Our dealers keep asking for a small electric spraying drone, a multirotor that contractors can take to terraces and wet fields where a tractor can't go. We'd build about 150 a year. The dealers do the repairs, so a broken arm, leg or spray part must be changeable with hand tools. It carries 10 litres (10 kg) and puts it all down in one flight, in under 5 minutes at 3 bar, on a strip at least 3.5 m wide. Plan on 3,750 W in a fully loaded hover and 0.14 hours per charge, a bit over eight minutes.

It should run at 44.4 V on the packs that the dealers stock: 22.2 V, 16 Ah, 193 x 77 x 66 mm, 2 kg each. Spray nozzles are the usual ones with a 1/8 inch pipe thread. Two people carry it, so keep it under 20 kg with packs and an empty tank. I want full thrust of at least 1.5 times the loaded weight, and one dead motor mustn't bring it down out of control. In the van it gets a floor space of 600 x 600 mm and 1.4 m of height; taking bits off with hand tools is fine. It lands on stubble, so the tank and its plumbing stay 150 mm off the ground. In a hard landing, count on the full tank pressing down with 180 N. It lives in spray mist, dust and sun, and gets rinsed with a hose every evening.

Parts and assembly should come in under 4,500 euros including one set of packs, and any tooling has to pay for itself in the first year.

## Design

**Lift, with one motor dead**

At the limit the craft weighs 20 kg plus 10 kg of liquid, 294 N, so I need at least 441 N of thrust. My own estimate is 16.6 kg with packs, or 261 N loaded. I take motors that give 62 N each at 1.5 N m and 6,100 rpm; eight make 496 N.

The dead motor settles the number of rotors. With six, balancing roll, pitch and yaw forces the rotor opposite the dead one to zero thrust, where it has nothing left to steer with. With eight, four at 62 N, the opposite one at 51 N and its two neighbours at 26 N balance all three axes: 351 N, still above 294 N.

Hover power asks for large, slow propellers. Eight discs of 533 mm have 1.79 m², so the ideal power is √(261³ / (2 × 1.2 × 1.79)) = 2.0 kW. Each rotor needs 33 N, so 0.79 N m at 4,400 rpm, or 2.9 kW at the eight shafts. That leaves 22% of the 3,750 W for losses in motors and controllers. The motors are rated for 1.2 N m and drive directly; a reducer would add weight and wear.

On a motor circle of 650 mm radius the shafts stand 497 mm apart, less than a propeller's diameter. In one plane the blades would strike, and clearing them by 20 mm would need a radius of 723 mm. Instead, every second motor hangs under its arm, which puts the two propeller planes 116 mm apart. Neighbours turn in opposite directions.

**Arms that go up, not down**

The open craft is 1,833 mm across the blade tips, so the arms fold. Folded down, a parked blade would reach 692 mm below a hinge that is 570 mm above the ground. They fold upward by 102°, past their balance. Plug-in arms would mean unplugging power at every move.

Full thrust puts 62 N × 0.426 m = 26 N m on the hinge. A pin and catch would work loose under that, so a union nut closes over the joint and draws the knuckle's flange against the root. Tightened by hand to 6 N m on its M39 x 2 thread, it would clamp with about 1.4 kN at a friction of 0.1. The faces pivot about 9 mm above the arm's axis, so that preload would resist only 13 N m. Beyond that the nut's lip would carry the lower edge, with about 1 kN at full thrust, and faces that gape in flight can shake the nut loose. So the nut has six notches for a hook spanner. At 30 N m it clamps with 3.7 kN even if the friction doubles to 0.2, and 3.7 kN × 9 mm = 33 N m keeps the faces shut at full thrust. That needs a load test.

A brass-tipped M4 set screw in the nut keeps it from unscrewing. At 1 N m it presses on the knuckle's flange with 1.25 kN. At a friction of 0.1 its tip and the nut's far side hold 2 × 1.25 kN × 0.1 × 18 mm = 4.5 N m. The nut then clamps with 7.1 kN, and its thread's slope turns it back with only 7.1 kN × 2 mm / 2π = 2.3 N m. The screw is eased before the nut is turned, and must be tightened again before flight. Slid into a groove of the root, the same nut holds the folded arm up.

The arm tube is 30 x 1 mm aluminium 6061-T6. Where it leaves the knuckle it sees 62 × 368 / 639 = 36 MPa, against a yield of about 275. Carbon tube of that size would save 38 g an arm, 0.3 kg in all; the cost aim decides for aluminium.

The hub is two 2 mm plates, 36 mm apart, with the arm roots held between them in saddles. Each pair of saddle bolts takes 62 × 510 / 42 = 750 N. A craft needs 32 saddles, 4,800 a year, so I plan an injection mould for these, with draft and even ribs, in glass-filled nylon; its payback isn't worked out yet. Plates are cut by laser; roots, knuckles and nuts are turned and milled. Root and knuckle are reamed together with their faces clamped, so they stay a pair.

**Liquid low and in the middle**

The tank sits centred under the hub, so trim hardly shifts as it empties. It is 288 x 250 mm with 3 mm walls. The inside of 282 x 244 x 147 mm makes about 10 litres with its edges rounded, and the sump adds about half a litre, which leaves air above 10 litres. I have it rotationally moulded in polyethylene: a blow mould costs too much for 150 a year, and a welded tank has seams to leak. The filler neck leans forward, clear of the packs.

Two 12 x 1 mm rails carry it. With 90 N on each in a hard landing, bending is 3.6 N m, or 41 MPa.

Nozzles under the motors would span only 1.2 m. I use a boom with three nozzles a side, 430 mm apart, the outer ones at 1,175 mm; across the middle the gap is 630 mm. The boom is itself the pipe: 14 x 0.5 mm stainless 316, painted. Its port collars, couplings and end plugs are turned from stainless 316 too; in aluminium they would save 0.35 kg, but would pit before the pipe does. At 3 bar, six size 01 tips pass 6 × 0.39 = 2.3 L/min. The bought diaphragm pump gives 2.5, with relief at 4 bar. The wings plug into the middle past O-rings, and a stay from the hub carries each one.

**Standing in stubble**

Legs and skids are 18 x 1 mm tube in clamped tees. On its skids alone the lowest hose clip would hang only 19 mm off the ground, so the craft stands on a welded riser frame 150 mm high, held by wing nuts. The tank's 180 N is 1.8 times its liquid's weight; the whole craft at 1.8 g makes 470 N. Half of that sideways is 59 N a leg, which bends the tube to about 89 MPa at its pin hole.

**Current, leads and water**

Two packs in series give 44.4 V and 710 Wh. They lie on a bent tray between tank and hub and draw out to the rear. Each has its own keyed anti-spark plug, and pulling one is the only isolation. That puts a hand in among the blades, so the pilot must first disarm the motors by radio, from outside the rotor circle. A radio command alone is no safe isolation, so this hazard stays open: the craft needs a main switch that is worked from out there too, and it isn't in the model yet. Hover takes 3,750 / 44.4 = 84.5 A. Full thrust takes up to 1.5 × 170 / 9.55 = 27 A a motor, 214 A in all. That is above the ratings of the slow 200 A fuse and of the motors, so it is for seconds only.

Leads run inside the arms, past the hinge in a braided sleeve, with slack lying in waves in the tube. Foam bungs shut the roots. A vacuum-formed ASA dome on a foam gasket covers the electronics on the hub; it needs only a one-sided tool. Motors, controllers, propellers, pump, flight controller and satellite receiver are bought.

**Building and repairing it**

The side frames come first, joined by the tray. Boom, tank and rails go in from below, then pump, riser and wings. The lower plate goes on the legs, the finished arms into their saddles, then the upper plate, flight controller, stays, packs, dome and propellers. For repair, the tank comes out downward again, once the riser frame and the hoses are off; then the boom's middle, without its wings, drops out of its forks and comes out sideways. An arm means lifting the upper plate with its 32 long bolts, and a leg means taking the lower plate off too; that is the price of a stiff hub.

**Check against the brief**

- 10 litres, 10 kg: met.
- Empty in under 5 minutes at 3 bar, in one flight: not shown yet. The tips take 10 / 2.3 = 4.3 minutes, about half a flight, but with only 7% of pump flow in hand, and the pump's 2.5 L/min has no pressure stated. Its flow at 3 bar plus the losses in hoses and anti-drip valves must be known before release; if it falls short, the pump must be larger.
- 3.5 m strip: to be tested. The outer nozzles stand 308 mm outside the rotor discs, where the downwash may not carry the spray down, and the 630 mm gap in the middle may leave a thin stripe.
- 3,750 W: to be tested. If the empty craft comes out at 18 kg, it takes about 8% more. That is 3.2 kW at the shafts and leaves 16% for losses; if motors and controllers lose more, mass must come off.
- 0.14 h: 525 Wh, 74% of the packs, if that power holds; to be tested.
- 44.4 V, stock packs and nozzles: met, once each pack has the craft's plug fitted.
- Under 20 kg: 16.6 kg by estimate, but all that aluminium may bring it near 18 kg; to be weighed.
- Thrust 1.5 times the weight: met for seconds at a time, within the motors' peak torque, 1.9 at the estimate and 1.7 at the limit; the fold joints are to be load-tested.
- One dead motor: enough thrust in balance; the controller's response is to be tested.
- Van space: met, about 525 x 545 mm and 1.26 m high, with wings and stays off and blades parked along the arms.
- 150 mm clearance: met, at least 168 mm.
- Hard landing: met for the tank rails and legs by the sums above; joints to be drop-tested.
- Mist, dust, sun and rinsing: to be tested, also for heat under the black dome. The motors are open, with varnished windings, so no pressure washer. Their bearings are plain steel with shields, which can rust; they must be changed for sealed stainless ones.
- Hand-tool repair: met if spare arms, legs, stays and boom parts come with their bonded fittings, but slow for arms and legs.
- 4,500 euros and tooling: not costed. Aluminium tube, laser-cut plates and the few simple moulds serve it. Before release I need prices for parts, assembly and packs, and each mould's cost against what it saves on 150 craft.

design.py (build123d, millimetres) builds the pieces and their assembly, and ends with product, the parts list, where each made piece names the folder of its shop programs. Its other words: bodies: what moves as one, the first standing still; joins: how the copies of a body hold; joints: a tree, each at 0 in the pose drawn; stops: copies that meet at the end of a range; couples: gears, screws, belts and cables; cables: drawn only; order: each copy with the way it comes from, and how far; show: about six seconds of the product at work; yearly: how many are made in a year; spec: the ratings, loads, sizes and flows of such a product; drives: what moves each axis; tools: tool points with their payload; balances: it walks, flies, swims or balances; tolerances: datums, sizes and fits that matter, by piece. Part 1 of 4:

FILE: design.py
"""Eight-rotor crop sprayer, 10 litres: x forward along the skids, y along the boom, z up."""
from functools import cache
from math import atan, cos, hypot, pi, radians, sin, tan

from build123d import *


# Holes and edges
M3_CLEAR, M4_CLEAR, M5_CLEAR, M6_CLEAR = 3.4, 4.5, 5.5, 6.6
EDGE = 0.5  # lead-in of bores and spigots
SLIP = 0.1  # a socket is so much wider than its stock tube
PORT_D, PORT_PITCH, PORT_CORE = 9.728, 0.907, 8.8  # G1/8 (ISO 228) at the liquid ports
PORT_L, PORT_GAP = 8, 1  # a fitting's taper R1/8 seals on PTFE tape short of its shoulder, so that it can be aimed
CORD, GLAND_W, GLAND_DEEP = 1.5, 2, 1.2  # O-rings and their grooves
CROSS_PIN_D, CROSS_PIN_L = 3, 22  # ISO 8752 spring pins place and clock the fittings on the tubes
PRESS = 0.08  # of acetal in metal

# Keyed plugs: thickness, width and length of the grip, and length of the nose
ARM_PLUG, MOTOR_PLUG, PACK_PLUG, PUMP_PLUG, SIGNAL_PLUG = (8.2, 16, 8, 8), (8, 21, 10, 7), (18, 36, 30, 14), (5.2, 10.2, 8, 6), (6, 10, 4, 4)
PLUG_TIGHT = 0.06

# Rotor layout: motors stand on the even arms and turn clockwise; they hang under the odd ones and turn anticlockwise
ARMS = 8
ARM_Z, MOTOR_R = 560, 650
ARM_ANGLES = [(k + 0.5) * 360 / ARMS for k in range(ARMS)]
BLADE_ANGLES = [-17, 34, 25, 85, 122, 87, -31, 25]

# Saddles, a pair at each end of an arm
TUBE_D, TUBE_WALL = 30, 1
SADDLE_L, SADDLE_H, SADDLE_GAP, SADDLE_RIB, SADDLE_BOSS, DRAFT = 56, 18, 0.4, 2.4, 7.6, 1
SADDLE_BOLTS = [(x, y) for x in (-21, 21) for y in (-19.5, 19.5)]
PEG_D, PEG_H, PEG_HOLE, PEG_CORE = 7.8, 2.2, 8, 3  # the peg clocks the tube and keeps it from slipping
HUB_SADDLE_R, TIP_SADDLE_R = 140, 576
ARM_GROMMET_BORE = 16

# Fold joint: z = 0 is the joint face, z points outward and x up
FOLD_R, FOLD_RANGE = 232, 102  # folded, an arm leans inward past its balance
PIVOT_UP, PIVOT_BACK, PIVOT_D, PIVOT_L, PIVOT_SPOT, PIVOT_PRESS = 9.5, 8, 6, 24, 8, 0.08  # the pin is tight in all three eyes, which are reamed in line
LOCK_D, LOCK_PITCH, LOCK_L = 39, 2, 13  # M39 x 2, 6H/6g, greased: 30 N m by hook spanner clamps the joint faces with at least 3.7 kN
NOSE_D, NOSE_L, FLANGE_T = 36.4, 14, 4  # the root's nose and the knuckle's flange, which the sleeve pilots and draws together
NOSE_DROP, NOSE_TOP = 0.3, 16.5  # the nose's corner and top stay inside the arc of the knuckle's face, which meets the root only at its two stops
ROOT_L, ROOT_BORE, ROOT_THROAT, THROAT_L = 122, 26, 20, 26
SLOT_W, SLOT_L, SLOT_CORNER = 10, 17.5, 2.1
LUG_W, LUG_R, LUG_EDGE, TAIL_D = 9.8, 6, 3, 32
KNUCKLE_D, KNUCKLE_L, KNUCKLE_FLOOR = 33, 50, 6
WAY_D, WAY_DOWN, WAY_EDGE = 12, 5.5, 1  # the leads' way through the knuckle
SLEEVE_D, SLEEVE_IN, SLEEVE_OUT, SLEEVE_MOUTH, SLEEVE_RELIEF = 44, 30, 11, 39.4, 4
DRAG_Z = 8  # an O-ring in the sleeve's lip drags on the knuckle over the whole travel, so that the sleeve stays where it is left
SPANNER_W, SPANNER_DEEP, SPANNER_NOTCHES = 5, 2, 6  # notches in the sleeve's outer rim for a hook spanner
CATCH_Z, CATCH_EASED = 1.8, 0.3  # a set screw in the sleeve presses on the knuckle's flange and keeps it from unscrewing; it is drawn eased, so that the sleeve can turn
LATCH_W, LATCH_DEEP = 4, 2.5  # the sleeve of a folded arm is pushed down into this groove of the root, and holds the arm up
RIVET_HOLE, RIVET_HEAD = 3.3, 6.7
KNUCKLE_RIVET = SLEEVE_OUT + SLEEVE_IN + RIVET_HEAD / 2  # the rivets' heads stop the sleeve flush with the joint face
LEAD_D, SIGNAL_D, LEAD_LANES = 3.5, 2, [(2, -5.5), (-2, -5.5), (0, -2.3)]  # plus, minus and signal: across and up from the arm's axis
BUNG_T, BUNG_GRIP = 6, 1  # foam shuts the root round the leads
ARM_START = FOLD_R + KNUCKLE_FLOOR
ARM_L = TIP_SADDLE_R + SADDLE_L / 2 - ARM_START

# Motor mount
MOUNT_W, MOUNT_D, MOUNT_TIP, MOUNT_EAR, MOUNT_T, GUARD_T = 49, 72, 40, 6, 3, 1.5
MOUNT_BACK = MOTOR_R - TIP_SADDLE_R
MOUNT_L, MOUNT_CORNER = MOUNT_BACK + SADDLE_L / 2 + 1, 5
SHAFT_HOLE, AIR_SLOT, LEAD_SLOT, LEAD_SLOT_X = 12, (20, 8), (26, 10), -23  # the motor's plug passes the lead slot
PHASE_D, PHASE_YS, BUSH_GRIP, BUSH_SLIT = 2.5, (-5.5, 0, 5.5), 0.6, 0.5
SPACER_D, SPACER_WALL = 6, 1
ESC_SIZE, ESC_X, ESC_SCREWS = (52, 40, 20), 8, [(-12, 0), (28, 0)]
ESC_INLET, ESC_OUTLET = (ESC_X - ESC_SIZE[0] / 2, 0, 14), (22, 0, 25)  # the mouths of its two sockets, which face the hub

# Outrunner 6215
MOTOR_D, MOTOR_H, MOTOR_BASE_D, MOTOR_BASE_T, MOTOR_PCD = 69, 35, 58, 5, 32
STATOR_D, STATOR_H, STATOR_Z, STATOR_SLOTS, MAGNETS, AIR_GAP = 62, 15, 9, 24, 28, 0.4
BEARING_D, BEARING_BORE, BEARING_W, BEARING_ZS, TOWER_D, TOWER_H = 19, 8, 6, (2, 21), 23, 27  # 698-ZZ
SEAT_D, SEAT_T, PILOT_D, PROP_SCREWS = 28, 6.5, 4, [(-9, 0), (9, 0)]

# Propeller 21 x 7 of carbon laminate
PROP_R, PROP_PITCH, PROP_HUB_D, PROP_HUB_T, PROP_LAND, PROP_CAMBER, PROP_CAP_D, PROP_CAP_T = 266.5, 178, 30, 4.5, 0.4, 0.03, 28, 2
BLADE = [  # radius, chord, thickness, share of the full pitch angle
    (6, 23, 4.2, 0), (16, 23, 4.2, 0), (30, 28, 4.3, 0.2), (48, 37, 4.3, 0.6), (70, 45, 4.1, 0.9), (98, 49, 3.8, 1), (130, 47, 3.3, 1),
    (165, 42, 2.8, 1), (198, 35, 2.3, 1), (226, 29, 1.9, 1), (246, 23, 1.6, 1), (259, 17, 1.4, 1), (PROP_R, 10, 1.2, 1)]

# Hub
PLATE_T, LOWER_R, UPPER_R, HATCH_R = 2, 184, 174, 102
LOWER_TOP, UPPER_UNDER = ARM_Z - SADDLE_H, ARM_Z + SADDLE_H
LOWER_UNDER, UPPER_TOP = LOWER_TOP - PLATE_T, UPPER_UNDER + PLATE_T
WINDOW_R, WINDOW_D = 142, 40  # in the upper plate
POST_R, POST_D, POST_BELLY, POST_TAP = 169, 8, 10, 8
POST_ANGLES = [0, 90, 180, 270]
GROMMET_HOLE, GROMMETS = 12, [(140, 0), (-150, 0), (-208, 0)]  # one for the pump's leads, two for the antenna's
LEAD_SLIT = (7, 3.2)  # in a grommet's skin and a cable tie's loop
INLET_X, INLET_DROP, INLET_L, INLET_SCREWS, POLE_D, POLE_PITCH = -94, 25, 35, (8, 26), 10, 18  # a socket for each pack hangs under the hub, clear of a swollen pack's way out
FUSE_SIZE, FUSE_X, FUSE_SCREW_Y, FUSE_LEAD_Y = (28, 76, 22), 40, 28, 31  # the main fuse, under the hub
MAIN_D, MAIN_Y, MAIN_DIP = 8.5, 20, 10  # leads of 6 AWG, where they rise into the power board, and how far they dip before it
AERIAL_Y, AERIAL_D, AERIAL_L, AERIAL_STUD = 128, 9, 50, 7  # the receiver's two aerials, under the hub
WEEP_D, WEEP_R = 2.5, 172  # drains

# Dome: a half ball on a drafted skirt; foam shuts its rim and the arm roots, and the hub breathes through its drains
DOME_R, DOME_CENTRE, DOME_WALL, DOME_DRAFT = 177, 579, 1.5, 4
NOTCH_D, NOTCH_Z = 46, ARM_Z - 4  # open at the rim, so that the dome lifts off the arm roots
ARCH_SQUEEZE, ARCH_T, ARCH_R = 2.6, 12, UPPER_R + 0.5  # the foam that fills a notch
GASKET_T, GASKET_SQUEEZE, GASKET_RS = 4, 1.3, (176.5, LOWER_R)
DOME_RIM = LOWER_TOP + GASKET_T - GASKET_SQUEEZE

# Electronics under the dome
POWER_R, POWER_T, POWER_POST_R, POWER_POST_H, SOCKET_R = 76, 2, 66, 8, 62
POWER_Z = LOWER_TOP + POWER_POST_H
POWER_POSTS = [(POWER_POST_R * cos(radians(a)), POWER_POST_R * sin(radians(a))) for a in (45, 135, 225, 315)]
MAIN_HOLE, AUX_AT, AUX_PITCH = 6, (50, 0), 5
XT60_H, XT60_PITCH, XT60_HOLE = 15, 7.2, 4.5
DECK_W, DECK_T, DECK_POST, DECK_POST_H, DECK_EAR, BUFFER_D, BUFFER_H, BUFFER_PLATE = 152, 1.5, 80, 30, 10, 15, 15, 2.5
DECK_POSTS = [(x, y) for x in (-DECK_POST, DECK_POST) for y in (-DECK_POST, DECK_POST)]
DECK_Z = UPPER_TOP + DECK_POST_H + BUFFER_H
DECK_TOP = DECK_Z + DECK_T
DECK_WINDOW, DECK_WINDOW_Y = (112, 18), 58
PILOT_SIZE, PILOT_X, RECEIVER_SIZE, RECEIVER_X = (48, 80, 18), -18, (22, 42, 12), -60
PILOT_SCREWS = [(x, y) for x in (-18, 18) for y in (-34, 34)]
SUPPLY_SIZE, SUPPLY_T, SUPPLY_X, SUPPLY_POST_H = (62, 88), 1.6, 43, 8
SUPPLY_HOLES = [(x, y) for x in (-26, 26) for y in (-39, 39)]
SUPPLY_Z = DECK_TOP + SUPPLY_POST_H
SUPPLY_IN, SUPPLY_PUMP, SUPPLY_LINK, VH_PITCH = (0, -37), (12, 37), (-10, 38), 3.96

# Satellite antenna on the tail
MAST_X, MAST_D, MAST_WALL, TAIL_W, PUCK_D, PUCK_H, PUCK_Z, PUCK_SOCKET = -228, 8, 1, 56, 70, 14, 698, 14
FOOT_D, FOOT_H, FOOT_FLOOR, FOOT_STUD, FOOT_THREAD, FOOT_PITCH = 14, 24, 6, 11, 8, 1.25
KEY_D, KEY_FLATS, KEY_H, MAST_PIN_D, MAST_PIN_IN = 12, 8.2, 1.8, 2, 7  # two flats and two spring pins keep the compass pointing ahead
MAST_L = PUCK_Z - LOWER_TOP - FOOT_FLOOR

# Riser frame of bare square tube
RISER_W, RISER_WALL, RISER_CORNER, RISER_TOP, RISER_X = 16, 1, 1, 150, 155
SKID_L, TRACK, PLUG_HEAD, PLUG_DEEP, PLUG_GRIP, VENT_D = 514, 374, 3, 11, 0.5, 4
RISER_LEVELS = (RISER_W / 2, RISER_TOP - RISER_W / 2)

# Landing gear
LEG_D, LEG_WALL, LEG_X, LEG_LEAN, SKID_Z = 18, 1, 128, 13, 164
FOAM_D, FOAM_L = 30, 105
TEE_D, TEE_END, TEE_FLOOR, TEE_L, TEE_SCREW, TEE_SLIT, TEE_SEAT, TEE_POCKET = 23, 12, 17, 38, 12.5, 1.5, 7, 6
RAIL_TEE_END, RAIL_TEE_NECK, RAIL_TEE_FLOOR, RAIL_TEE_SCREW = 15, 18, 18, 13.5
RAIL_BOLT, RAIL_PLAY = 30, 0.25  # a tank rail drops out of its tees once its two bolts are drawn
TANK_RAIL_D, TANK_RAIL_Z, SIDE_RAIL_Z = 12, 222, 411
RAIL_CORE_HOLE, RAIL_CORE_FLANGE, RAIL_CORE_T = 7, 10, 2
SOCKET_D, SOCKET_NECK, SOCKET_FLOOR, SOCKET_L, SOCKET_PIN, SOCKET_TAP = 30, 22, 17, 43, 33, 7.5
SOCKET_SCREWS = [(x, y) for x in (-7, 7) for y in (-7, 7)]
JAW_L, JAW_T, JAW_GAP, JAW_UP, JAW_DOWN, JAW_CORNER, JAW_BOLTS = 40, 14, 0.5, 20, 42, 4, (14, -36)

# Battery tray, with a lip bent up at each end of the packs and a tab bent down for the pump
TRAY_T, TRAY_SIZE, TRAY_WING, TRAY_NOTCH, TRAY_BOLT_X, TRAY_BEND_R = 2, (224, 220), (168, 280), 26, 65, 2
TRAY_Z = SIDE_RAIL_Z + LEG_D / 2
TRAY_TOP = TRAY_Z + TRAY_T
TRAY_WINDOW, TRAY_WINDOWS = (44, 52, 8), [(x, y) for x in (-56, 0, 56) for y in (-39, 39)]
TAB_X, TAB_W, TAB_BOTTOM, TAB_PLATE, CLINCH_HOLE = 152, 56, 316, (72, 60), 5.4
PACK_SIZE, PACK_Y, PAD_T = (193, 77, 66), 39, 2  # 6S 16 Ah
PACK_Z = TRAY_TOP + PAD_T
PACK_LEAD_UP, BALANCE_UP, BALANCE_SOCKET = 28, 52, (6, 22, 0, 7)  # in a pack's rear end: its leads, and the socket for a balance charger
LIP_X, LIP_W, LIP_H, LIP_RELIEF = PACK_SIZE[0] / 2 + PAD_T + 0.5, 96, 10, 3
STRAP_W, STRAP_T, STRAP_X, STRAP_SLOT = 25, 1.5, 50, 4

# Tank of UV-stabilised polyethylene for 10 litres and 0.7 of air; it lies under the boom, and its neck is its one high point
TANK_L, TANK_W, TANK_TOP, TANK_WALL, TANK_CORNER, TANK_EDGE = 288, 250, 381, 3, 16, 13
TANK_FLOOR = TANK_RAIL_Z + TANK_RAIL_D / 2
SUMP_SIZE, SUMP_CORNER, SUMP_D, SUMP_Z = (226, 216), 60, 50, 200
NECK_D, NECK_PITCH, NECK_THREAD, NECK_BORE, NECK_TILT, NECK_MOUTH, NECK_L, NECK_BLEND, NECK_EDGE = 60, 3, 15, 46, 40, (186, 0, 414), 110, 5, 3.5
RING_L, RING_WAIST, RING_BORE = 19, 54, 40  # the threaded ring on the neck
TANK_SCREWS = [(x, y) for x in (-100, 100) for y in (-84, 84)]
RIVET_NUT_HOLE, RIVET_NUT_HEAD, TANK_SPACER_D, TANK_SPACER_WALL = 7, 1, 10, 2
TANK_SPACER_L = TRAY_Z - TANK_TOP - RIVET_NUT_HEAD
CAP_D, CAP_DEEP, CAP_TOP, CAP_RELIEF, CAP_FLUTES, FLUTE_D, FLUTE_DEEP, CAP_VENT = 74, 19, 4, 6, 10, 14, 2.5, 6
BLEED_D, BLEED_R, UMBRELLA_D = 2, 5.5, 16
SEAL_T, SEAL_BORE, SEAL_SQUEEZE = 2, 44, 0.35
OUTLET_D, OUTLET_NECK, OUTLET_FLANGE, OUTLET_L, OUTLET_SPIGOT = 40, 32, 3, 9, 28
DRAIN_D, DRAIN_PITCH, DRAIN_CORE, DRAIN_FLATS, DRAIN_HEAD = 20.955, 1.814, 19.25, 27, 6  # G1/2 (ISO 228)

# Pump and hoses
PUMP_Y, PUMP_Z, PUMP_STAND, PUMP_HEAD, PUMP_HEAD_H, PUMP_CASE_H, PUMP_CAN, PUMP_H, PUMP_PORT_Z = 82, 290, 28, 48, 26, 54, 42, 116, 12
PUMP_X = TAB_X + TRAY_T + PUMP_STAND
PUMP_SOCKET = (10, 0, PUMP_H + 7)
PUMP_FOOT, PUMP_SCREWS = (70, 56, 8), [(y, z) for y in (-29, 29) for z in (34, 78)]
HOSE_D, HOSE_BORE, HOSE_BEND, CLIP_W = 12, 8, 36, 6
BARB_D, BARB_ROOT, BARB_L, WATERWAY, ELBOW_BODY, ELBOW_AXIS, HOSE_NUT_H = 9, 8.4, 18, 6, 11, 6.6, 5
STRAINER_D, STRAINER_H, STRAINER_SLOTS = 14, 22, 12

# Wet boom of thin stainless tube, painted black
BOOM_D, BOOM_WALL, BOOM_EDGE, BOOM_Z, BOOM_L, BOOM_HOLE, FEED_Y = 14, 0.5, 0.3, 392, 2376, 6, 190
NOZZLE_FIRST, NOZZLE_STEP, NOZZLE_TILT = 315, 430, 22
NOZZLE_YS = [s * (NOZZLE_FIRST + k * NOZZLE_STEP) for s in (-1, 1) for k in range(3)]
COLLAR_D, COLLAR_UP, COLLAR_DOWN = 20, 10, 22
DOWEL_L, DOWEL_NOSE, DOWEL_BORE, GLUE_HOLE = 6, 1.5, 4, 2
BOOM_PLUG_D, BOOM_PLUG_HEAD, BOOM_PLUG_DEEP = 18, 12, 8
MIDDLE_L, COUPLING_WEB, COUPLING_BOND, COUPLING_DEEP, COUPLING_BAND, COUPLING_RING = 480, 2, 22, 30, 10, 13  # the wings pull off
WING_Y = MIDDLE_L / 2 + COUPLING_WEB
COUPLING_WAY, FERRULE_NOSE, FERRULE_L = 10, 3, 28
WING_L = BOOM_L / 2 - WING_Y - FERRULE_NOSE
CROSS_DROP, CROSS_END, FORK_L, FORK_SEAT = SIDE_RAIL_Z - BOOM_Z, 5, 13, 9
STAY_D, STAY_WALL, STAY_HUB_Y, STAY_NEST = 8, 1, 145, 17
STAY_BOOM_Y = NOZZLE_FIRST + NOZZLE_STEP - STAY_NEST
EAR_D, EAR_T, EAR_L, EAR_TIP, HANGER_HOLE, STAY_COLLAR_HOLE, HANGER_TAP = 12, 5, 12, 5, 16, 19, 7.5
EYE_D, EYE_T, EYE_FLAT, EYE_BODY, EYE_SPIGOT = 10, 4, 9, 13, 15
STAY_SPAN = hypot(STAY_BOOM_Y - STAY_HUB_Y, LOWER_UNDER - HANGER_HOLE - BOOM_Z - STAY_COLLAR_HOLE)

UP, DOWN = (Align.CENTER, Align.CENTER, Align.MIN), (Align.CENTER, Align.CENTER, Align.MAX)


def leg_y(z):
    """Half the distance between the legs' axes at height z."""
    return TRACK / 2 - (z - SKID_Z) * tan(radians(LEG_LEAN))


def dome_r(z, radius):
    """Radius at height z of the skirt that runs out of a ball of this radius."""
    return radius / cos(radians(DOME_DRAFT)) + (DOME_CENTRE - z) * tan(radians(DOME_DRAFT))


def polar(radius, angle, side=0):
    return (radius * cos(radians(angle)) - side * sin(radians(angle)), radius * sin(radians(angle)) + side * cos(radians(angle)))


LEG_SPAN = (LOWER_UNDER - SKID_Z) / cos(radians(LEG_LEAN))
LEG_L = LEG_SPAN - TEE_FLOOR - SOCKET_FLOOR
SIDE_RAIL_L = 2 * (LEG_X - TEE_FLOOR)
TANK_RAIL_L = 2 * (leg_y(TANK_RAIL_Z) - RAIL_TEE_FLOOR - RAIL_PLAY)
HUB_BOLTS = [polar(HUB_SADDLE_R + x, a, y) for a in ARM_ANGLES for x, y in SADDLE_BOLTS]
TIP_BOLTS = [(x - MOUNT_BACK, y) for x, y in SADDLE_BOLTS] + [(MOUNT_TIP, 0)]
MOTOR_SCREWS = [polar(MOTOR_PCD / 2, a) for a in (45, 135, 225, 315)]
POSTS = [polar(POST_R, a) for a in POST_ANGLES]
CORNERS = [(sx, sy) for sy in (-1, 1) for sx in (-1, 1)]
LEG_SCREWS = [(sx * LEG_X + x, sy * leg_y(LOWER_UNDER) + y) for sx, sy in CORNERS for x, y in SOCKET_SCREWS]
TRAY_BOLTS = [(sx * TRAY_BOLT_X, sy * leg_y(SIDE_RAIL_Z)) for sx, sy in CORNERS]
INLET_HOLES = [(INLET_X + x, s * PACK_Y) for s in (-1, 1) for x in INLET_SCREWS]
FUSE_HOLES, MAINS, AERIALS = ([(x, s * y) for s in (-1, 1)] for x, y in ((FUSE_X, FUSE_SCREW_Y), (0, MAIN_Y), (0, AERIAL_Y)))


def broken(corners):
    """The points of an outline whose corners are (r, z) or (r, z, chamfer)."""
    points = []
    for before, corner, after in zip(corners[-1:] + corners, corners, corners[1:] + corners[:1]):
        here = Vector(corner[:2])
        if len(corner) == 2:
            points.append(corner)
        else:
            points += [tuple(here + (Vector(other[:2]) - here).normalized() * corner[2])[:2] for other in (before, after)]
    return points


def half_section(corners):
    """The sketch that a round piece is revolved from, about z."""
    with BuildSketch(Plane.XZ) as sketch:
        Polygon(*broken(corners), align=None)
    return sketch.sketch


def ring(outside, wall):
    with BuildSketch() as sketch:
        Circle(outside / 2)
        Circle(outside / 2 - wall, mode=Mode.SUBTRACT)
    return sketch.sketch


def plain_tube(outside, wall, length, edge=0):
    with BuildPart() as tube:
        extrude(ring(outside, wall), amount=length)
        if edge:
            chamfer(tube.edges().filter_by(GeomType.CIRCLE).group_by(SortBy.RADIUS)[-1], edge)
    return tube.part


# ---------------------------------------------------------------- hub

def key_hole():
    with BuildSketch() as hole:
        Circle(KEY_D / 2 + SLIP)
        Rectangle(KEY_FLATS + 2 * SLIP, 2 * KEY_D, mode=Mode.INTERSECT)
    return hole.sketch


def make_lower_plate():
    with BuildPart() as plate:
        with BuildSketch() as outline:
            Circle(LOWER_R)
            SlotCenterPoint((-LOWER_R, 0), (MAST_X, 0), TAIL_W)
            fillet([v for v in outline.vertices() if abs(v.Y) > 1 and MAST_X + 1 < v.X < 0], TAIL_W / 2)
            with Locations(*HUB_BOLTS, *POSTS, *POWER_POSTS, *[(0, s * STAY_HUB_Y) for s in (-1, 1)], *INLET_HOLES, *FUSE_HOLES):
                Circle(M3_CLEAR / 2, mode=Mode.SUBTRACT)
            with Locations(*LEG_SCREWS):
                Circle(M4_CLEAR / 2, mode=Mode.SUBTRACT)
            with Locations(*GROMMETS, *MAINS):
                Circle(GROMMET_HOLE / 2, mode=Mode.SUBTRACT)
            with Locations(*AERIALS):
                Circle(M6_CLEAR / 2, mode=Mode.SUBTRACT)
            with PolarLocations(WEEP_R, 4, 45):
                Circle(WEEP_D / 2, mode=Mode.SUBTRACT)
            with Locations((MAST_X, 0)):
                add(key_hole(), mode=Mode.SUBTRACT)
        extrude(amount=PLATE_T)
    return plate.part


def make_upper_plate():
    with BuildPart() as plate:
        with BuildSketch():
            Circle(UPPER_R)
            Circle(HATCH_R, mode=Mode.SUBTRACT)
            with PolarLocations(WINDOW_R, ARMS):
                Circle(WINDOW_D / 2, mode=Mode.SUBTRACT)
            with Locations(*HUB_BOLTS, *POSTS):
                Circle(M3_CLEAR / 2, mode=Mode.SUBTRACT)
            with Locations(*DECK_POSTS):
                Circle(M4_CLEAR / 2, mode=Mode.SUBTRACT)
        extrude(amount=PLATE_T)
    return plate.part


def post_belly(z):
    """The post's belly lies against the inside of the dome's skirt."""
    return dome_r(ARM_Z + z, DOME_R - DOME_WALL) - POST_R - SLIP


POST_OUTLINE = [(0, -SADDLE_H), (POST_D / 2, -SADDLE_H, EDGE), (POST_D / 2, -POST_BELLY / 2), (post_belly(-POST_BELLY / 2), -POST_BELLY / 2),
                (post_belly(POST_BELLY / 2), POST_BELLY / 2), (POST_D / 2, POST_BELLY / 2), (POST_D / 2, SADDLE_H, EDGE), (0, SADDLE_H)]
SKIRT_NORMAL = Vector(cos(radians(DOME_DRAFT)), 0, sin(radians(DOME_DRAFT)))


def make_dome_post():
    with BuildPart() as post:
        revolve(half_section(POST_OUTLINE), Axis.Z)
        with Locations(Plane.XY.offset(SADDLE_H), Plane.YX.offset(SADDLE_H)):
            Hole(3 / 2, POST_TAP)
        with Locations(Plane((post_belly(0), 0, 0), z_dir=SKIRT_NORMAL)):
            Cylinder(4 / 2, 4 * POST_BELLY, mode=Mode.SUBTRACT)
    return post.part


def dome_body(radius, bottom=DOME_RIM):
    """The solid within the dome's skin of this radius; z = 0 is the ball's centre."""
    with BuildPart() as body:
        with BuildSketch(Plane.XZ):
            with BuildLine():
                crown = CenterArc((0, 0), radius, DOME_DRAFT, 90 - DOME_DRAFT)
                Polyline(crown @ 1, (0, bottom - DOME_CENTRE), (dome_r(bottom, radius), bottom - DOME_CENTRE), crown @ 0)
            make_face()
        revolve(axis=Axis.Z)
    return body.part


def make_dome():
    with BuildPart() as dome:
        add(dome_body(DOME_R))
        add(dome_body(DOME_R - DOME_WALL), mode=Mode.SUBTRACT)
        for angle in ARM_ANGLES:  # notches for the arm roots
            with Locations(Plane((*polar(DOME_R, angle), NOTCH_Z - DOME_CENTRE), x_dir=(0, 0, 1), z_dir=(*polar(1, angle), 0))):
                Cylinder(NOTCH_D / 2, 20, mode=Mode.SUBTRACT)
        for angle in POST_ANGLES:
            with Locations(Plane((*polar(dome_r(ARM_Z, DOME_R - DOME_WALL), angle), ARM_Z - DOME_CENTRE), z_dir=SKIRT_NORMAL.rotate(Axis.Z, angle))):
                Cylinder(M5_CLEAR / 2, 10, mode=Mode.SUBTRACT)
    return dome.part


def make_dome_gasket():
    return plain_tube(2 * GASKET_RS[1], GASKET_RS[1] - GASKET_RS[0], GASKET_T)


def make_notch_seal():
    """A foam arch round an arm root, standing on the gasket; z runs along the arm and x up."""
    foot = LOWER_TOP + GASKET_T - ARM_Z
    with BuildPart() as seal:
        with BuildSketch():
            with Locations((NOTCH_Z - ARM_Z, 0)):
                Circle(NOTCH_D / 2 + ARCH_SQUEEZE)
            Circle(TUBE_D / 2, mode=Mode.SUBTRACT)
            with Locations((foot, 0)):
                Rectangle(NOTCH_D, 2 * NOTCH_D, align=(Align.MAX, Align.CENTER), mode=Mode.SUBTRACT)
                Rectangle(TUBE_D / 3, TUBE_D / 2, mode=Mode.SUBTRACT)
        extrude(amount=ARCH_T)
    return seal.part


def make_power_board():
    with BuildPart() as board:
        with BuildSketch():
            Circle(POWER_R)
            with Locations(*POWER_POSTS):
                Circle(3.2 / 2, mode=Mode.SUBTRACT)
            with Locations(*[polar(SOCKET_R, a, s * XT60_PITCH / 2) for a in ARM_ANGLES for s in (-1, 1)]):
                Circle(XT60_HOLE / 2, mode=Mode.SUBTRACT)
            with Locations(*MAINS):
                Circle(MAIN_HOLE / 2, mode=Mode.SUBTRACT)
        extrude(amount=POWER_T)
    return board.part


def make_supply_board():
    with BuildPart() as board:
        with BuildSketch():
            Rectangle(*SUPPLY_SIZE)
            with Locations(*SUPPLY_HOLES):
                Circle(3.2 / 2, mode=Mode.SUBTRACT)
        extrude(amount=SUPPLY_T)
    return board.part


def make_controller_deck():
    with BuildPart() as deck:
        with BuildSketch() as outline:
            Rectangle(DECK_W, DECK_W)
            with Locations(*DECK_POSTS):
                Circle(DECK_EAR)
            fillet([v for v in outline.vertices() if min(abs(v.X), abs(v.Y)) < DECK_W / 2 - 1], DECK_EAR)
            with Locations((0, -DECK_WINDOW_Y), (0, DECK_WINDOW_Y)):
                SlotOverall(*DECK_WINDOW, mode=Mode.SUBTRACT)
            with Locations((SUPPLY_X, 0)):
                RectangleRounded(SUPPLY_SIZE[0] - 18, SUPPLY_SIZE[1] - 24, 6, mode=Mode.SUBTRACT)
                with Locations(*SUPPLY_HOLES):
                    Circle(M3_CLEAR / 2, mode=Mode.SUBTRACT)
            with Locations((PILOT_X, 0)), Locations(*PILOT_SCREWS):
                Circle(M3_CLEAR / 2, mode=Mode.SUBTRACT)
            with Locations(*DECK_POSTS):
                Circle(M4_CLEAR / 2, mode=Mode.SUBTRACT)
        extrude(amount=DECK_T)
    return deck.part


FOOT_RELIEF = (FOOT_THREAD / 2 - 0.8 * FOOT_PITCH, -KEY_H - 1.85)
FOOT_OUTLINE = [(0, -FOOT_STUD), (FOOT_THREAD / 2, -FOOT_STUD, 0.8), (FOOT_THREAD / 2, FOOT_RELIEF[1]), FOOT_RELIEF, (FOOT_RELIEF[0], -KEY_H), (KEY_D / 2, -KEY_H), (KEY_D / 2, 0),
                (FOOT_D / 2, 0), (FOOT_D / 2, FOOT_H, 1.5), ((MAST_D + SLIP) / 2, FOOT_H, EDGE), ((MAST_D + SLIP) / 2, FOOT_FLOOR), (0, FOOT_FLOOR)]
MAST_PINS = (MAST_PIN_IN, MAST_L - MAST_PIN_IN)


def make_mast_foot():
    with BuildPart() as foot:
        revolve(half_section(FOOT_OUTLINE), Axis.Z)
        with Locations(*[(s * (KEY_FLATS + KEY_D) / 2, 0) for s in (-1, 1)]):
            Box(KEY_D, KEY_D, KEY_H, align=DOWN, mode=Mode.SUBTRACT)
        with Locations((0, 0, FOOT_FLOOR + MAST_PIN_IN)):
            Cylinder(MAST_PIN_D / 2, 2 * FOOT_D, rotation=(90, 0, 0), mode=Mode.SUBTRACT)
    return foot.part


def make_mast():
    with BuildPart() as mast:
        extrude(ring(MAST_D, MAST_WALL), amount=MAST_L)
        with Locations(*[(0, 0, z) for z in MAST_PINS]):
            Cylinder(MAST_PIN_D / 2, 2 * MAST_D, rotation=(90, 0, 0), mode=Mode.SUBTRACT)
    return mast.part


# ---------------------------------------------------------------- arms

def make_saddle():
    """The tube lies along x under it; the plate lies on its crown, ribs and bosses."""
    rise, lean = SADDLE_H - SADDLE_GAP, tan(radians(DRAFT))
    bolt_x, bolt_y = SADDLE_BOLTS[-1]
    with BuildPart() as saddle:
        Cylinder(SADDLE_H + 0.3, SADDLE_L + 2, rotation=(0, 90, 0))
        with BuildSketch(Plane.XY.offset(SADDLE_GAP)):
            Rectangle(SADDLE_L, 4 * SADDLE_H)
        extrude(amount=rise, taper=DRAFT, mode=Mode.INTERSECT)
        with BuildSketch(Plane.XY.offset(SADDLE_GAP)):
            with Locations((-bolt_x, 0), (bolt_x, 0)):
                Rectangle(SADDLE_RIB + 2 * rise * lean, 2 * bolt_y)
        extrude(amount=rise, taper=DRAFT)
        with Locations(*[(x, y, SADDLE_GAP) for x, y in SADDLE_BOLTS]):
            Cone(SADDLE_BOSS / 2 + rise * lean, SADDLE_BOSS / 2, rise, align=UP)
        fillet(saddle.edges(Select.NEW), SADDLE_RIB / 3)
        Cylinder(TUBE_D / 2, 2 * SADDLE_L, rotation=(0, 90, 0), mode=Mode.SUBTRACT)
        with Locations((0, 0, TUBE_D / 2 - PEG_H)):
            Cone(PEG_D / 2 - 0.15, PEG_D / 2, PEG_H + 0.5, align=UP)
            Cylinder(PEG_CORE / 2, SADDLE_H, align=UP, mode=Mode.SUBTRACT)
        with Locations(*[(x, y, SADDLE_GAP) for x, y in SADDLE_BOLTS]):
            Cone(M3_CLEAR / 2 + rise * lean * 0.6, M3_CLEAR / 2, rise, align=UP, mode=Mode.SUBTRACT)
    return saddle.part


LOCK_END = -NOSE_L - LOCK_L
ROOT_OUTLINE = [(ROOT_BORE / 2, -ROOT_L, EDGE), (TUBE_D / 2, -ROOT_L, EDGE), (TUBE_D / 2, LOCK_END - (LOCK_D - TUBE_D) / 2), (LOCK_D / 2, LOCK_END),
                (LOCK_D / 2, -NOSE_L - (LOCK_D - NOSE_D) / 2), (NOSE_D / 2, -NOSE_L), (NOSE_D / 2, 0, EDGE), (ROOT_THROAT / 2, 0, WAY_EDGE),
                (ROOT_THROAT / 2, -THROAT_L), (ROOT_BORE / 2, -THROAT_L)]
ROOT_PEG_Z, LATCH_R = HUB_SADDLE_R - FOLD_R, SLEEVE_MOUTH / 2 - SLIP
STOP_PLANE = Plane(Pos(PIVOT_UP, 0, -PIVOT_BACK) * Rot(0, FOLD_RANGE, 0) * Pos(-PIVOT_UP, 0, PIVOT_BACK))  # where the folded knuckle's face lies


def make_arm_root():
    with BuildPart() as root:
        revolve(half_section(ROOT_OUTLINE), Axis.Z)
        with BuildSketch(Plane.XZ):  # the corner and the top that the knuckle's face swings round
            with Locations((PIVOT_UP - NOSE_DROP, -PIVOT_BACK)):
                Rectangle(2 * PIVOT_BACK, 2 * PIVOT_BACK, align=Align.MIN)
                Circle(PIVOT_BACK, mode=Mode.SUBTRACT)
            with Locations((NOSE_TOP, -NOSE_L)):
                Rectangle(NOSE_L, NOSE_L, align=Align.MIN)
        extrude(amount=LOCK_D, both=True, mode=Mode.SUBTRACT)
        with BuildSketch(Plane.YZ):
            RectangleRounded(SLOT_W, 2 * SLOT_L, SLOT_CORNER)
        extrude(amount=LOCK_D, mode=Mode.SUBTRACT)
        with Locations(STOP_PLANE):  # the flat that the folded knuckle rests on
            Cylinder(LATCH_R + LATCH_W, LOCK_D, align=UP, mode=Mode.SUBTRACT)
        with BuildSketch(STOP_PLANE):  # the groove for its sleeve's rim
            add(ring(2 * (LATCH_R + LATCH_W), LATCH_W))
        extrude(amount=-LATCH_DEEP, mode=Mode.SUBTRACT)
        with Locations(Plane((PIVOT_UP, PIVOT_L / 2, -PIVOT_BACK), z_dir=(0, 1, 0))):
            Cylinder(PIVOT_D / 2, 2 * LOCK_D, mode=Mode.SUBTRACT)
            Cylinder(PIVOT_SPOT / 2, LOCK_D, align=UP, mode=Mode.SUBTRACT)
        with Locations((0, 0, ROOT_PEG_Z)):
            Cylinder(PEG_HOLE / 2, 2 * TUBE_D, rotation=(0, 90, 0), mode=Mode.SUBTRACT)
    return root.part


def make_root_bung():
    """Pushed against the root's throat, it closes on the three leads and keeps spray out of the hub."""
    with BuildPart() as bung:
        with BuildSketch():
            Circle((ROOT_BORE + BUNG_GRIP) / 2)
            for (y, x), d in zip(LEAD_LANES, (LEAD_D, LEAD_D, SIGNAL_D)):
                with Locations((x, y)):
                    Circle((d + SLIP) / 2, mode=Mode.SUBTRACT)
            Polygon(*[(x, y) for y, x in LEAD_LANES], align=None, mode=Mode.SUBTRACT)
        extrude(amount=BUNG_T)
    return bung.part


LUG_L = PIVOT_BACK + LUG_R
KNUCKLE_OUTLINE = [(0, -LUG_L), (TAIL_D / 2, -LUG_L, LUG_EDGE), (TAIL_D / 2, 0), (NOSE_D / 2, 0, 0.3), (NOSE_D / 2, FLANGE_T), (KNUCKLE_D / 2, FLANGE_T),
                   (KNUCKLE_D / 2, KNUCKLE_L, 0.7), ((TUBE_D + SLIP) / 2, KNUCKLE_L, 0.3), ((TUBE_D + SLIP) / 2, KNUCKLE_FLOOR), (0, KNUCKLE_FLOOR)]


def make_knuckle():
    with BuildPart() as knuckle:
        revolve(half_section(KNUCKLE_OUTLINE), Axis.Z)
        with BuildSketch():  # of the stub behind the face only the lug stays
            Rectangle(2 * LOCK_D, 2 * LOCK_D)
            with Locations((PIVOT_UP - LUG_R, 0)):
                Rectangle(TAIL_D, LUG_W, align=(Align.MIN, Align.CENTER), mode=Mode.SUBTRACT)
        extrude(amount=-LUG_L, mode=Mode.SUBTRACT)
        fillet(knuckle.edges().filter_by(Axis.Y).group_by(Axis.Z)[0], LUG_R)  # the back that the leads bend round
        with Locations((-WAY_DOWN, 0)):
            Cylinder(WAY_D / 2, KNUCKLE_FLOOR, align=UP, mode=Mode.SUBTRACT)
        chamfer(knuckle.edges(Select.LAST).filter_by(GeomType.CIRCLE), WAY_EDGE)
        with Locations((PIVOT_UP, 0, -PIVOT_BACK)):
            Cylinder(PIVOT_D / 2, LOCK_D, rotation=(90, 0, 0), mode=Mode.SUBTRACT)
        with Locations((0, 0, KNUCKLE_RIVET)):
            Cylinder(RIVET_HOLE / 2, 2 * LOCK_D, rotation=(90, 0, 0), mode=Mode.SUBTRACT)
    return knuckle.part


SLEEVE_BORE, SLEEVE_LIP, NUT_END = NOSE_D + 2 * SLIP, KNUCKLE_D + 2 * SLIP, 1 - NOSE_L
SLEEVE_OUTLINE = [(SLEEVE_MOUTH / 2, -SLEEVE_IN, 0.3), (SLEEVE_D / 2, -SLEEVE_IN, 0.3), (SLEEVE_D / 2, SLEEVE_OUT, 1.5), (SLEEVE_LIP / 2, SLEEVE_OUT), (SLEEVE_LIP / 2, FLANGE_T, 0.3),
                  (SLEEVE_BORE / 2, FLANGE_T), (SLEEVE_BORE / 2, NUT_END + SLEEVE_RELIEF), (SLEEVE_MOUTH / 2, NUT_END + SLEEVE_RELIEF), (SLEEVE_MOUTH / 2, NUT_END),
                  (LOCK_D / 2, NUT_END), (LOCK_D / 2, LOCK_END), (SLEEVE_MOUTH / 2, LOCK_END)]


def make_lock_sleeve():
    """A union nut: it screws on to the root, and its lip draws the knuckle's flange against the root's face."""
    with BuildPart() as sleeve:
        revolve(half_section(SLEEVE_OUTLINE), Axis.Z)
        with Locations((0, 0, DRAG_Z)):
            Cylinder(KNUCKLE_D / 2 + GLAND_DEEP, GLAND_W, mode=Mode.SUBTRACT)
        with Locations((0, 0, SLEEVE_OUT)), PolarLocations(SLEEVE_D / 2, SPANNER_NOTCHES, 180 / SPANNER_NOTCHES):
            Box(2 * SPANNER_DEEP, SPANNER_W, SLEEVE_OUT - FLANGE_T, align=DOWN, mode=Mode.SUBTRACT)
        with Locations(Plane((0, 0, CATCH_Z), z_dir=(-1, 0, 0))):
            Cylinder(4 / 2, SLEEVE_D, align=UP, mode=Mode.SUBTRACT)
    return sleeve.part


ARM_RIVET_Z, ARM_PEG_Z = KNUCKLE_RIVET - KNUCKLE_FLOOR, TIP_SADDLE_R - ARM_START


def make_arm_tube():
    with BuildPart() as tube:
        extrude(ring(TUBE_D, TUBE_WALL), amount=ARM_L)
        with Locations((0, 0, ARM_RIVET_Z)):
            Cylinder(RIVET_HOLE / 2, 2 * TUBE_D, rotation=(90, 0, 0), mode=Mode.SUBTRACT)
        with Locations((0, 0, ARM_PEG_Z)):
            Cylinder(PEG_HOLE / 2, 2 * TUBE_D, rotation=(0, 90, 0), mode=Mode.SUBTRACT)
    return tube.part


def make_motor_plate():
    """Its origin lies on the motor's axis."""
    with BuildPart() as plate:
        with BuildSketch() as outline:
            Rectangle(MOUNT_L, MOUNT_W, align=(Align.MAX, Align.CENTER))
            fillet(outline.vertices().group_by(Axis.X)[0], MOUNT_CORNER)
            Circle(MOUNT_D / 2)
            fillet([v for v in outline.vertices() if -MOUNT_D / 2 < v.X < 0], 25)
            SlotCenterPoint((MOUNT_TIP / 2, 0), (MOUNT_TIP, 0), 2 * MOUNT_EAR)
            fillet([v for v in outline.vertices() if 0 < v.X < MOUNT_D / 2 and abs(v.Y) > 1], 4)
            with Locations(*TIP_BOLTS):
                Circle(M3_CLEAR / 2, mode=Mode.SUBTRACT)
            Circle(SHAFT_HOLE / 2, mode=Mode.SUBTRACT)
            with Locations(*MOTOR_SCREWS):
                Circle(M4_CLEAR / 2, mode=Mode.SUBTRACT)
            with PolarLocations(-LEAD_SLOT_X, 4):  # cooling air and drains
                SlotOverall(*AIR_SLOT, rotation=90, mode=Mode.SUBTRACT)
            with Locations((LEAD_SLOT_X, 0)):
                SlotOverall(*LEAD_SLOT, rotation=90, mode=Mode.SUBTRACT)
        extrude(amount=MOUNT_T)
    return plate.part


def make_lead_bush():
    """Slit, so that it goes round the three phase leads; it is then pressed into the motor plate's lead slot."""
    with BuildPart() as bush:
        with BuildSketch():
            SlotOverall(LEAD_SLOT[0] + BUSH_GRIP, LEAD_SLOT[1] + BUSH_GRIP, rotation=90)
            with Locations(*[(0, y) for y in PHASE_YS]):
                Circle((PHASE_D + SLIP) / 2, mode=Mode.SUBTRACT)
                Rectangle(LEAD_SLOT[1], BUSH_SLIT, align=(Align.MAX, Align.CENTER), mode=Mode.SUBTRACT)
        extrude(amount=MOUNT_T)
    return bush.part


def make_guard_plate():
    nose = MOUNT_TIP + MOUNT_EAR - MOUNT_W / 2
    with BuildPart() as plate:
        with BuildSketch() as outline:
            with Locations((nose, 0)):
                Rectangle(MOUNT_L + nose, MOUNT_W, align=(Align.MAX, Align.CENTER))
                Circle(MOUNT_W / 2)
            fillet(outline.vertices().group_by(Axis.X)[0], MOUNT_CORNER)
            with Locations(*TIP_BOLTS, *ESC_SCREWS):
                Circle(M3_CLEAR / 2, mode=Mode.SUBTRACT)
        extrude(amount=GUARD_T)
    return plate.part


def make_mount_spacer():
    return plain_tube(SPACER_D, SPACER_WALL, 2 * SADDLE_H)


def blade_line(station, side):
    """Points from the leading to the trailing edge: side 1 the back, -1 the face, 0 the camber line between them."""
    radius, chord, thick, share = station
    slope = tan(share * atan(PROP_PITCH / (2 * pi * radius)))
    points = []
    for u in (0, 0.04, 0.13, 0.28, 0.46, 0.65, 0.84, 1):
        y = chord * (0.5 - u)
        half = PROP_LAND / 2 + (thick - PROP_LAND) * 1.3 * u ** 0.5 * (1 - u)
        points.append(Vector(radius, y, y * slope + share * PROP_CAMBER * chord * 4 * u * (1 - u) + side * half))
    return points


def blade_section(station):
    back, face = blade_line(station, 1), blade_line(station, -1)
    steps = list(range(len(back)))
    return Face(Wire([Edge.make_spline(back, parameters=steps), Edge.make_line(back[-1], face[-1]), Edge.make_spline(face[::-1], parameters=steps), Edge.make_line(face[0], back[0])]))


@cache
def make_propeller_ccw():
    """It lifts toward +z when it turns anticlockwise, seen from above."""
    with BuildPart() as blade:
        loft([blade_section(station) for station in BLADE])
    with BuildPart() as propeller:
        Cylinder(PROP_HUB_D / 2, PROP_HUB_T)
        with PolarLocations(0, 2):
            add(blade.part)
        Cylinder((PILOT_D + SLIP) / 2, 4 * PROP_HUB_T, mode=Mode.SUBTRACT)
        with Locations(*PROP_SCREWS):
            Cylinder(M3_CLEAR / 2, 4 * PROP_HUB_T, mode=Mode.SUBTRACT)
    return propeller.part


def make_propeller_cw():
    with BuildPart() as propeller:
        mirror(make_propeller_ccw(), about=Plane.XZ)
    return propeller.part


def make_propeller_cap():
    with BuildPart() as cap:
        with BuildSketch():
            Circle(PROP_CAP_D / 2)
            Circle(M4_CLEAR / 2, mode=Mode.SUBTRACT)
            with Locations(*PROP_SCREWS):
                Circle(M3_CLEAR / 2, mode=Mode.SUBTRACT)
        extrude(amount=PROP_CAP_T)
    return cap.part


# ---------------------------------------------------------------- landing gear

RISER_POST_L, RISER_BAR_L = RISER_TOP - 2 * RISER_W, TRACK - RISER_W
RISER_VENTS = (SKID_L / 2 - RISER_X, SKID_L / 2 + RISER_X)


def riser_section():
    with BuildSketch() as sketch:
        RectangleRounded(RISER_W, RISER_W, RISER_CORNER)
        Rectangle(RISER_W - 2 * RISER_WALL, RISER_W - 2 * RISER_WALL, mode=Mode.SUBTRACT)
    return sketch.sketch


def make_riser_rail():
    with BuildPart() as rail:
        extrude(riser_section(), amount=SKID_L)
        for z in RISER_VENTS:  # they vent the post and the cross bar while these are welded
            with Locations(Plane((0, 0, z), z_dir=(1, 0, 0)), Plane((0, 0, z), z_dir=(0, 1, 0))):
                Cylinder(VENT_D / 2, RISER_W, align=UP, mode=Mode.SUBTRACT)
    return rail.part


def make_riser_post():
    with BuildPart() as post:
        extrude(riser_section(), amount=RISER_POST_L)
    return post.part


def make_riser_bar():
    with BuildPart() as bar:
        extrude(riser_section(), amount=RISER_BAR_L)
    return bar.part


JAW_RAIL = RISER_LEVELS[1] - SKID_Z


def make_clamp_jaw():
    """Two of them hold a skid on the riser's rail; y is up from the skid's axis, z = 0 the plane between them."""
    with BuildPart() as jaw:
        with BuildSketch(Plane.XY.offset(JAW_GAP)):
            with Locations((0, (JAW_UP - JAW_DOWN) / 2)):
                RectangleRounded(JAW_L, JAW_UP + JAW_DOWN, JAW_CORNER)
            with Locations(*[(0, y) for y in JAW_BOLTS]):
                Circle(M4_CLEAR / 2, mode=Mode.SUBTRACT)
        extrude(amount=JAW_T - JAW_GAP)
        with BuildSketch(Plane.YZ):
            Circle(LEG_D / 2)
            with Locations((JAW_RAIL, 0)):
                Rectangle(RISER_W + 2 * SLIP, RISER_W)
        extrude(amount=JAW_L, both=True, mode=Mode.SUBTRACT)
    return jaw.part


SKID_PINS = (SKID_L / 2 - LEG_X, SKID_L / 2 + LEG_X)


def make_skid():
    with BuildPart() as skid:
        add(plain_tube(LEG_D, LEG_WALL, SKID_L, EDGE))
        with Locations(*[(0, 0, z) for z in SKID_PINS]):
            Cylinder(CROSS_PIN_D / 2, 2 * LEG_D, rotation=(0, 90, 0), mode=Mode.SUBTRACT)
    return skid.part


def make_foam_sleeve():
    return plain_tube(FOAM_D, (FOAM_D - LEG_D) / 2, FOAM_L)


RAIL_TEE_PIN, SIDE_TEE_PIN = ((z - SKID_Z) / cos(radians(LEG_LEAN)) - TEE_FLOOR for z in (TANK_RAIL_Z, SIDE_RAIL_Z))
LEG_PINS = (RAIL_TEE_PIN, LEG_L + SOCKET_FLOOR - SOCKET_PIN)


def make_leg():
    with BuildPart() as leg:
        add(plain_tube(LEG_D, LEG_WALL, LEG_L, EDGE))
        with Locations(*[(0, 0, z) for z in LEG_PINS]):
            Cylinder(CROSS_PIN_D / 2, 2 * LEG_D, rotation=(0, 90, 0), mode=Mode.SUBTRACT)
        with Locations((0, 0, SIDE_TEE_PIN)):
            Cylinder(CROSS_PIN_D / 2, 2 * LEG_D, rotation=(90, 0, 0), mode=Mode.SUBTRACT)
    return leg.part


SIDE_RAIL_HOLES = [SIDE_RAIL_L / 2 + s * TRAY_BOLT_X for s in (-1, 1)]


def make_side_rail():
    with BuildPart() as rail:
        add(plain_tube(LEG_D, LEG_WALL, SIDE_RAIL_L, EDGE))
        with Locations(*[(0, 0, z) for z in SIDE_RAIL_HOLES]):
            Cylinder(RAIL_CORE_HOLE / 2, 2 * LEG_D, rotation=(0, 90, 0), mode=Mode.SUBTRACT)
        with Locations((0, 0, SIDE_RAIL_L / 2)):
            Cylinder(CROSS_PIN_D / 2, 2 * LEG_D, rotation=(90, 0, 0), mode=Mode.SUBTRACT)
    return rail.part


RAIL_CORE_OUTLINE = [(M4_CLEAR / 2, -RAIL_CORE_T), (RAIL_CORE_FLANGE / 2, -RAIL_CORE_T), (RAIL_CORE_FLANGE / 2, 0), ((RAIL_CORE_HOLE - SLIP) / 2, 0),
                     ((RAIL_CORE_HOLE - SLIP) / 2, LEG_D - SLIP, EDGE), (M4_CLEAR / 2, LEG_D - SLIP)]


def make_rail_core():
    """Pushed up through a side rail as far as its flange, it keeps a tray bolt from crushing the tube."""
    with BuildPart() as core:
        revolve(half_section(RAIL_CORE_OUTLINE), Axis.Z)
    return core.part


TANK_RAIL_HOLES = [TANK_RAIL_L / 2 + s * (leg_y(TANK_RAIL_Z) - RAIL_BOLT) for s in (-1, 1)]


def make_tank_rail():
    with BuildPart() as rail:
        extrude(ring(TANK_RAIL_D, LEG_WALL), amount=TANK_RAIL_L)
        with Locations(*[(0, 0, z) for z in TANK_RAIL_HOLES]):
            Cylinder(M3_CLEAR / 2, 2 * TANK_RAIL_D, rotation=(0, 90, 0), mode=Mode.SUBTRACT)
    return rail.part


TEE_OUTLINE = [(0, -TEE_END), (TEE_D / 2, -TEE_END, 2), (TEE_D / 2, TEE_L, 0.8), ((LEG_D + SLIP) / 2, TEE_L, EDGE), ((LEG_D + SLIP) / 2, TEE_FLOOR), (0, TEE_FLOOR)]
RAIL_TEE_OUTLINE = [(0, -RAIL_TEE_END), (TEE_D / 2, -RAIL_TEE_END, 2), (TEE_D / 2, RAIL_TEE_FLOOR), (RAIL_TEE_NECK / 2, RAIL_TEE_FLOOR + 4), (RAIL_TEE_NECK / 2, TEE_L, 0.8),
                    ((TANK_RAIL_D + SLIP) / 2, TEE_L, EDGE), ((TANK_RAIL_D + SLIP) / 2, RAIL_TEE_FLOOR), (0, RAIL_TEE_FLOOR)]


def slit_tee(outline, lean, screw_z):
    """A spring pin places it on the through tube; one screw across the slit draws the eye shut on that and the socket on the branch."""
    with BuildPart() as tee:
        revolve(half_section(outline), Axis.Z)
        Cylinder((LEG_D + SLIP) / 2, 3 * TEE_D, rotation=(0, 90 - lean, 0), mode=Mode.SUBTRACT)
        Cylinder(CROSS_PIN_D / 2, 2 * TEE_D, rotation=(90, 0, 0), mode=Mode.SUBTRACT)
        with Locations((0, 0, TEE_D / 4)):
            Box(2 * TEE_D, TEE_SLIT, TEE_L, align=UP, mode=Mode.SUBTRACT)
        with Locations(Plane((0, 0, screw_z), z_dir=(0, 1, 0))):
            Cylinder(3 / 2, TEE_D, align=DOWN, mode=Mode.SUBTRACT)
            Cylinder(M3_CLEAR / 2, TEE_D, align=UP, mode=Mode.SUBTRACT)
            with Locations((0, 0, TEE_SEAT)):
                Cylinder(TEE_POCKET / 2, TEE_D, align=UP, mode=Mode.SUBTRACT)
    return tee.part


def make_tee():
    return slit_tee(TEE_OUTLINE, 0, TEE_SCREW)

def make_rail_tee():
    """Its socket is open downward, toward -x, and a bolt passes through the rail."""
    with BuildPart() as tee:
        add(slit_tee(RAIL_TEE_OUTLINE, LEG_LEAN, RAIL_TEE_SCREW))
        with BuildSketch(Plane.YZ):
            with Locations((0, RAIL_TEE_FLOOR - SLOT_CORNER)):
                RectangleRounded(TANK_RAIL_D + SLIP, TEE_L, SLOT_CORNER, align=(Align.CENTER, Align.MIN))
        extrude(amount=-TEE_D, mode=Mode.SUBTRACT)
        with Locations((0, 0, RAIL_BOLT)):
            Cylinder(M3_CLEAR / 2, 2 * TEE_D, rotation=(90, 0, 0), mode=Mode.SUBTRACT)
    return tee.part


SOCKET_STOCK = 4
SOCKET_OUTLINE = [(0, -SOCKET_STOCK), (SOCKET_D / 2, -SOCKET_STOCK), (SOCKET_D / 2, SOCKET_FLOOR), (SOCKET_NECK / 2, SOCKET_FLOOR + 4), (SOCKET_NECK / 2, SOCKET_L, EDGE),
                  ((LEG_D + SLIP) / 2, SOCKET_L, EDGE), ((LEG_D + SLIP) / 2, SOCKET_FLOOR), (0, SOCKET_FLOOR)]
SOCKET_SEAT = Plane((0, 0, 0), x_dir=(1, 0, 0), z_dir=(0, -sin(radians(LEG_LEAN)), -cos(radians(LEG_LEAN))))


def make_leg_socket():
    """z runs down the leg; the slanted seat lies under the hub."""
    with BuildPart() as socket:
        revolve(half_section(SOCKET_OUTLINE), Axis.Z)
        split(bisect_by=SOCKET_SEAT, keep=Keep.BOTTOM)
        with Locations(SOCKET_SEAT), Locations(*SOCKET_SCREWS):
            Hole(4 / 2, SOCKET_TAP)
        with Locations((0, 0, SOCKET_PIN)):
            Cylinder(CROSS_PIN_D / 2, 2 * SOCKET_D, rotation=(0, 90, 0), mode=Mode.SUBTRACT)
    return socket.part


STRAP_Y = PACK_Y + PACK_SIZE[1] / 2


def tray_outline():
    """The level part of the battery tray, with the lips and the tab as far as their bends."""
    with BuildSketch() as outline:
        Rectangle(*TRAY_SIZE)
        Rectangle(*TRAY_WING)
        with Locations((TAB_X - TRAY_BEND_R, PUMP_Y)):
            Rectangle(TAB_X / 2, TAB_W, align=(Align.MAX, Align.CENTER))
        fillet([v for v in outline.vertices() if v.X < TRAY_SIZE[0] / 2 + 1 and not (v.X > TRAY_WING[0] / 2 + 1 and v.Y > PUMP_Y)], 6)
        with Locations(*[(0, s * TRAY_WING[1] / 2) for s in (-1, 1)]):  # room for the boom's cross clamps
            SlotCenterToCenter(TRAY_NOTCH, TRAY_NOTCH, rotation=90, mode=Mode.SUBTRACT)
        with PolarLocations(LIP_X - TRAY_BEND_R, 2):
            Rectangle(TRAY_SIZE[0] / 2, LIP_W, align=(Align.MIN, Align.CENTER), mode=Mode.SUBTRACT)
            with Locations(*[(-LIP_RELIEF, s * (LIP_W + LIP_RELIEF) / 2) for s in (-1, 1)]):
                Rectangle(TRAY_SIZE[0] / 2, LIP_RELIEF, align=(Align.MIN, Align.CENTER), mode=Mode.SUBTRACT)
        with Locations(*TRAY_WINDOWS):
            RectangleRounded(*TRAY_WINDOW, mode=Mode.SUBTRACT)
        with Locations(*[(sx * STRAP_X, sy * (STRAP_Y + STRAP_SLOT / 2)) for sx, sy in CORNERS]):
            SlotCenterToCenter(STRAP_W, STRAP_SLOT, mode=Mode.SUBTRACT)
        with Locations(*TANK_SCREWS):
            Circle(M5_CLEAR / 2, mode=Mode.SUBTRACT)
        with Locations(*TRAY_BOLTS):
            Circle(M4_CLEAR / 2, mode=Mode.SUBTRACT)
    return outline.sketch


TAB_L = TRAY_Z - TRAY_BEND_R - TAB_BOTTOM


def tab_outline():
    """The tab from the end of its bend, at y = 0, down to the plate that the pump is screwed to."""
    with BuildSketch() as outline:
        Rectangle(TAB_W, TAB_L, align=(Align.CENTER, Align.MAX))
        with Locations((0, -TAB_L)):
            Rectangle(*TAB_PLATE, align=(Align.CENTER, Align.MIN))
        fillet([v for v in outline.vertices() if v.Y < -1], 3)
        with Locations(*[(y, PUMP_Z + z - TAB_BOTTOM - TAB_L) for y, z in PUMP_SCREWS]):
            Circle(CLINCH_HOLE / 2, mode=Mode.SUBTRACT)
    return outline.sketch


def make_battery_tray():
    with BuildPart() as tray:
        level = extrude(tray_outline(), amount=TRAY_T)
        bend = Axis((TAB_X - TRAY_BEND_R, 0, -TRAY_BEND_R), (0, 1, 0))
        revolve(level.faces().sort_by(Axis.X)[-1], bend, 90)
        with BuildSketch(Plane.YZ.offset(TAB_X)):
            with Locations((PUMP_Y, -TRAY_BEND_R)):
                add(tab_outline())
        extrude(amount=TRAY_T)
        with BuildSketch(Plane.XZ):  # the lips
            with Locations((LIP_X - TRAY_BEND_R, TRAY_T + TRAY_BEND_R)):
                add(ring(2 * (TRAY_BEND_R + TRAY_T), TRAY_T))
                Rectangle(LIP_H, LIP_H, align=(Align.MIN, Align.MAX), mode=Mode.INTERSECT)
            with Locations((LIP_X, TRAY_T + TRAY_BEND_R)):
                Rectangle(TRAY_T, LIP_H - TRAY_BEND_R, align=Align.MIN)
            mirror(about=Plane.YZ)
        extrude(amount=LIP_W / 2, both=True)
    return tray.part


def make_battery_pad():
    """Self-adhesive foam that keeps the packs from slipping and from the tray's edges."""
    with BuildPart() as pad:
        with BuildSketch():
            RectangleRounded(2 * (LIP_X - TRAY_BEND_R - 1), 2 * STRAP_Y - 2, 6)
            with Locations(*TRAY_WINDOWS):
                RectangleRounded(*TRAY_WINDOW, mode=Mode.SUBTRACT)
        extrude(amount=PAD_T)
    return pad.part


def make_lip_pad():
    """The same foam, on the inside of a lip."""
    with BuildPart() as pad:
        with BuildSketch():
            RectangleRounded(LIP_H - TRAY_BEND_R, LIP_W, 1, align=(Align.MAX, Align.CENTER))
        extrude(amount=PAD_T)
    return pad.part


# ---------------------------------------------------------------- tank

NECK_AXIS = Vector(sin(radians(NECK_TILT)), 0, cos(radians(NECK_TILT)))
NECK_PLANE = Plane(NECK_MOUTH, x_dir=(0, 1, 0), z_dir=NECK_AXIS)
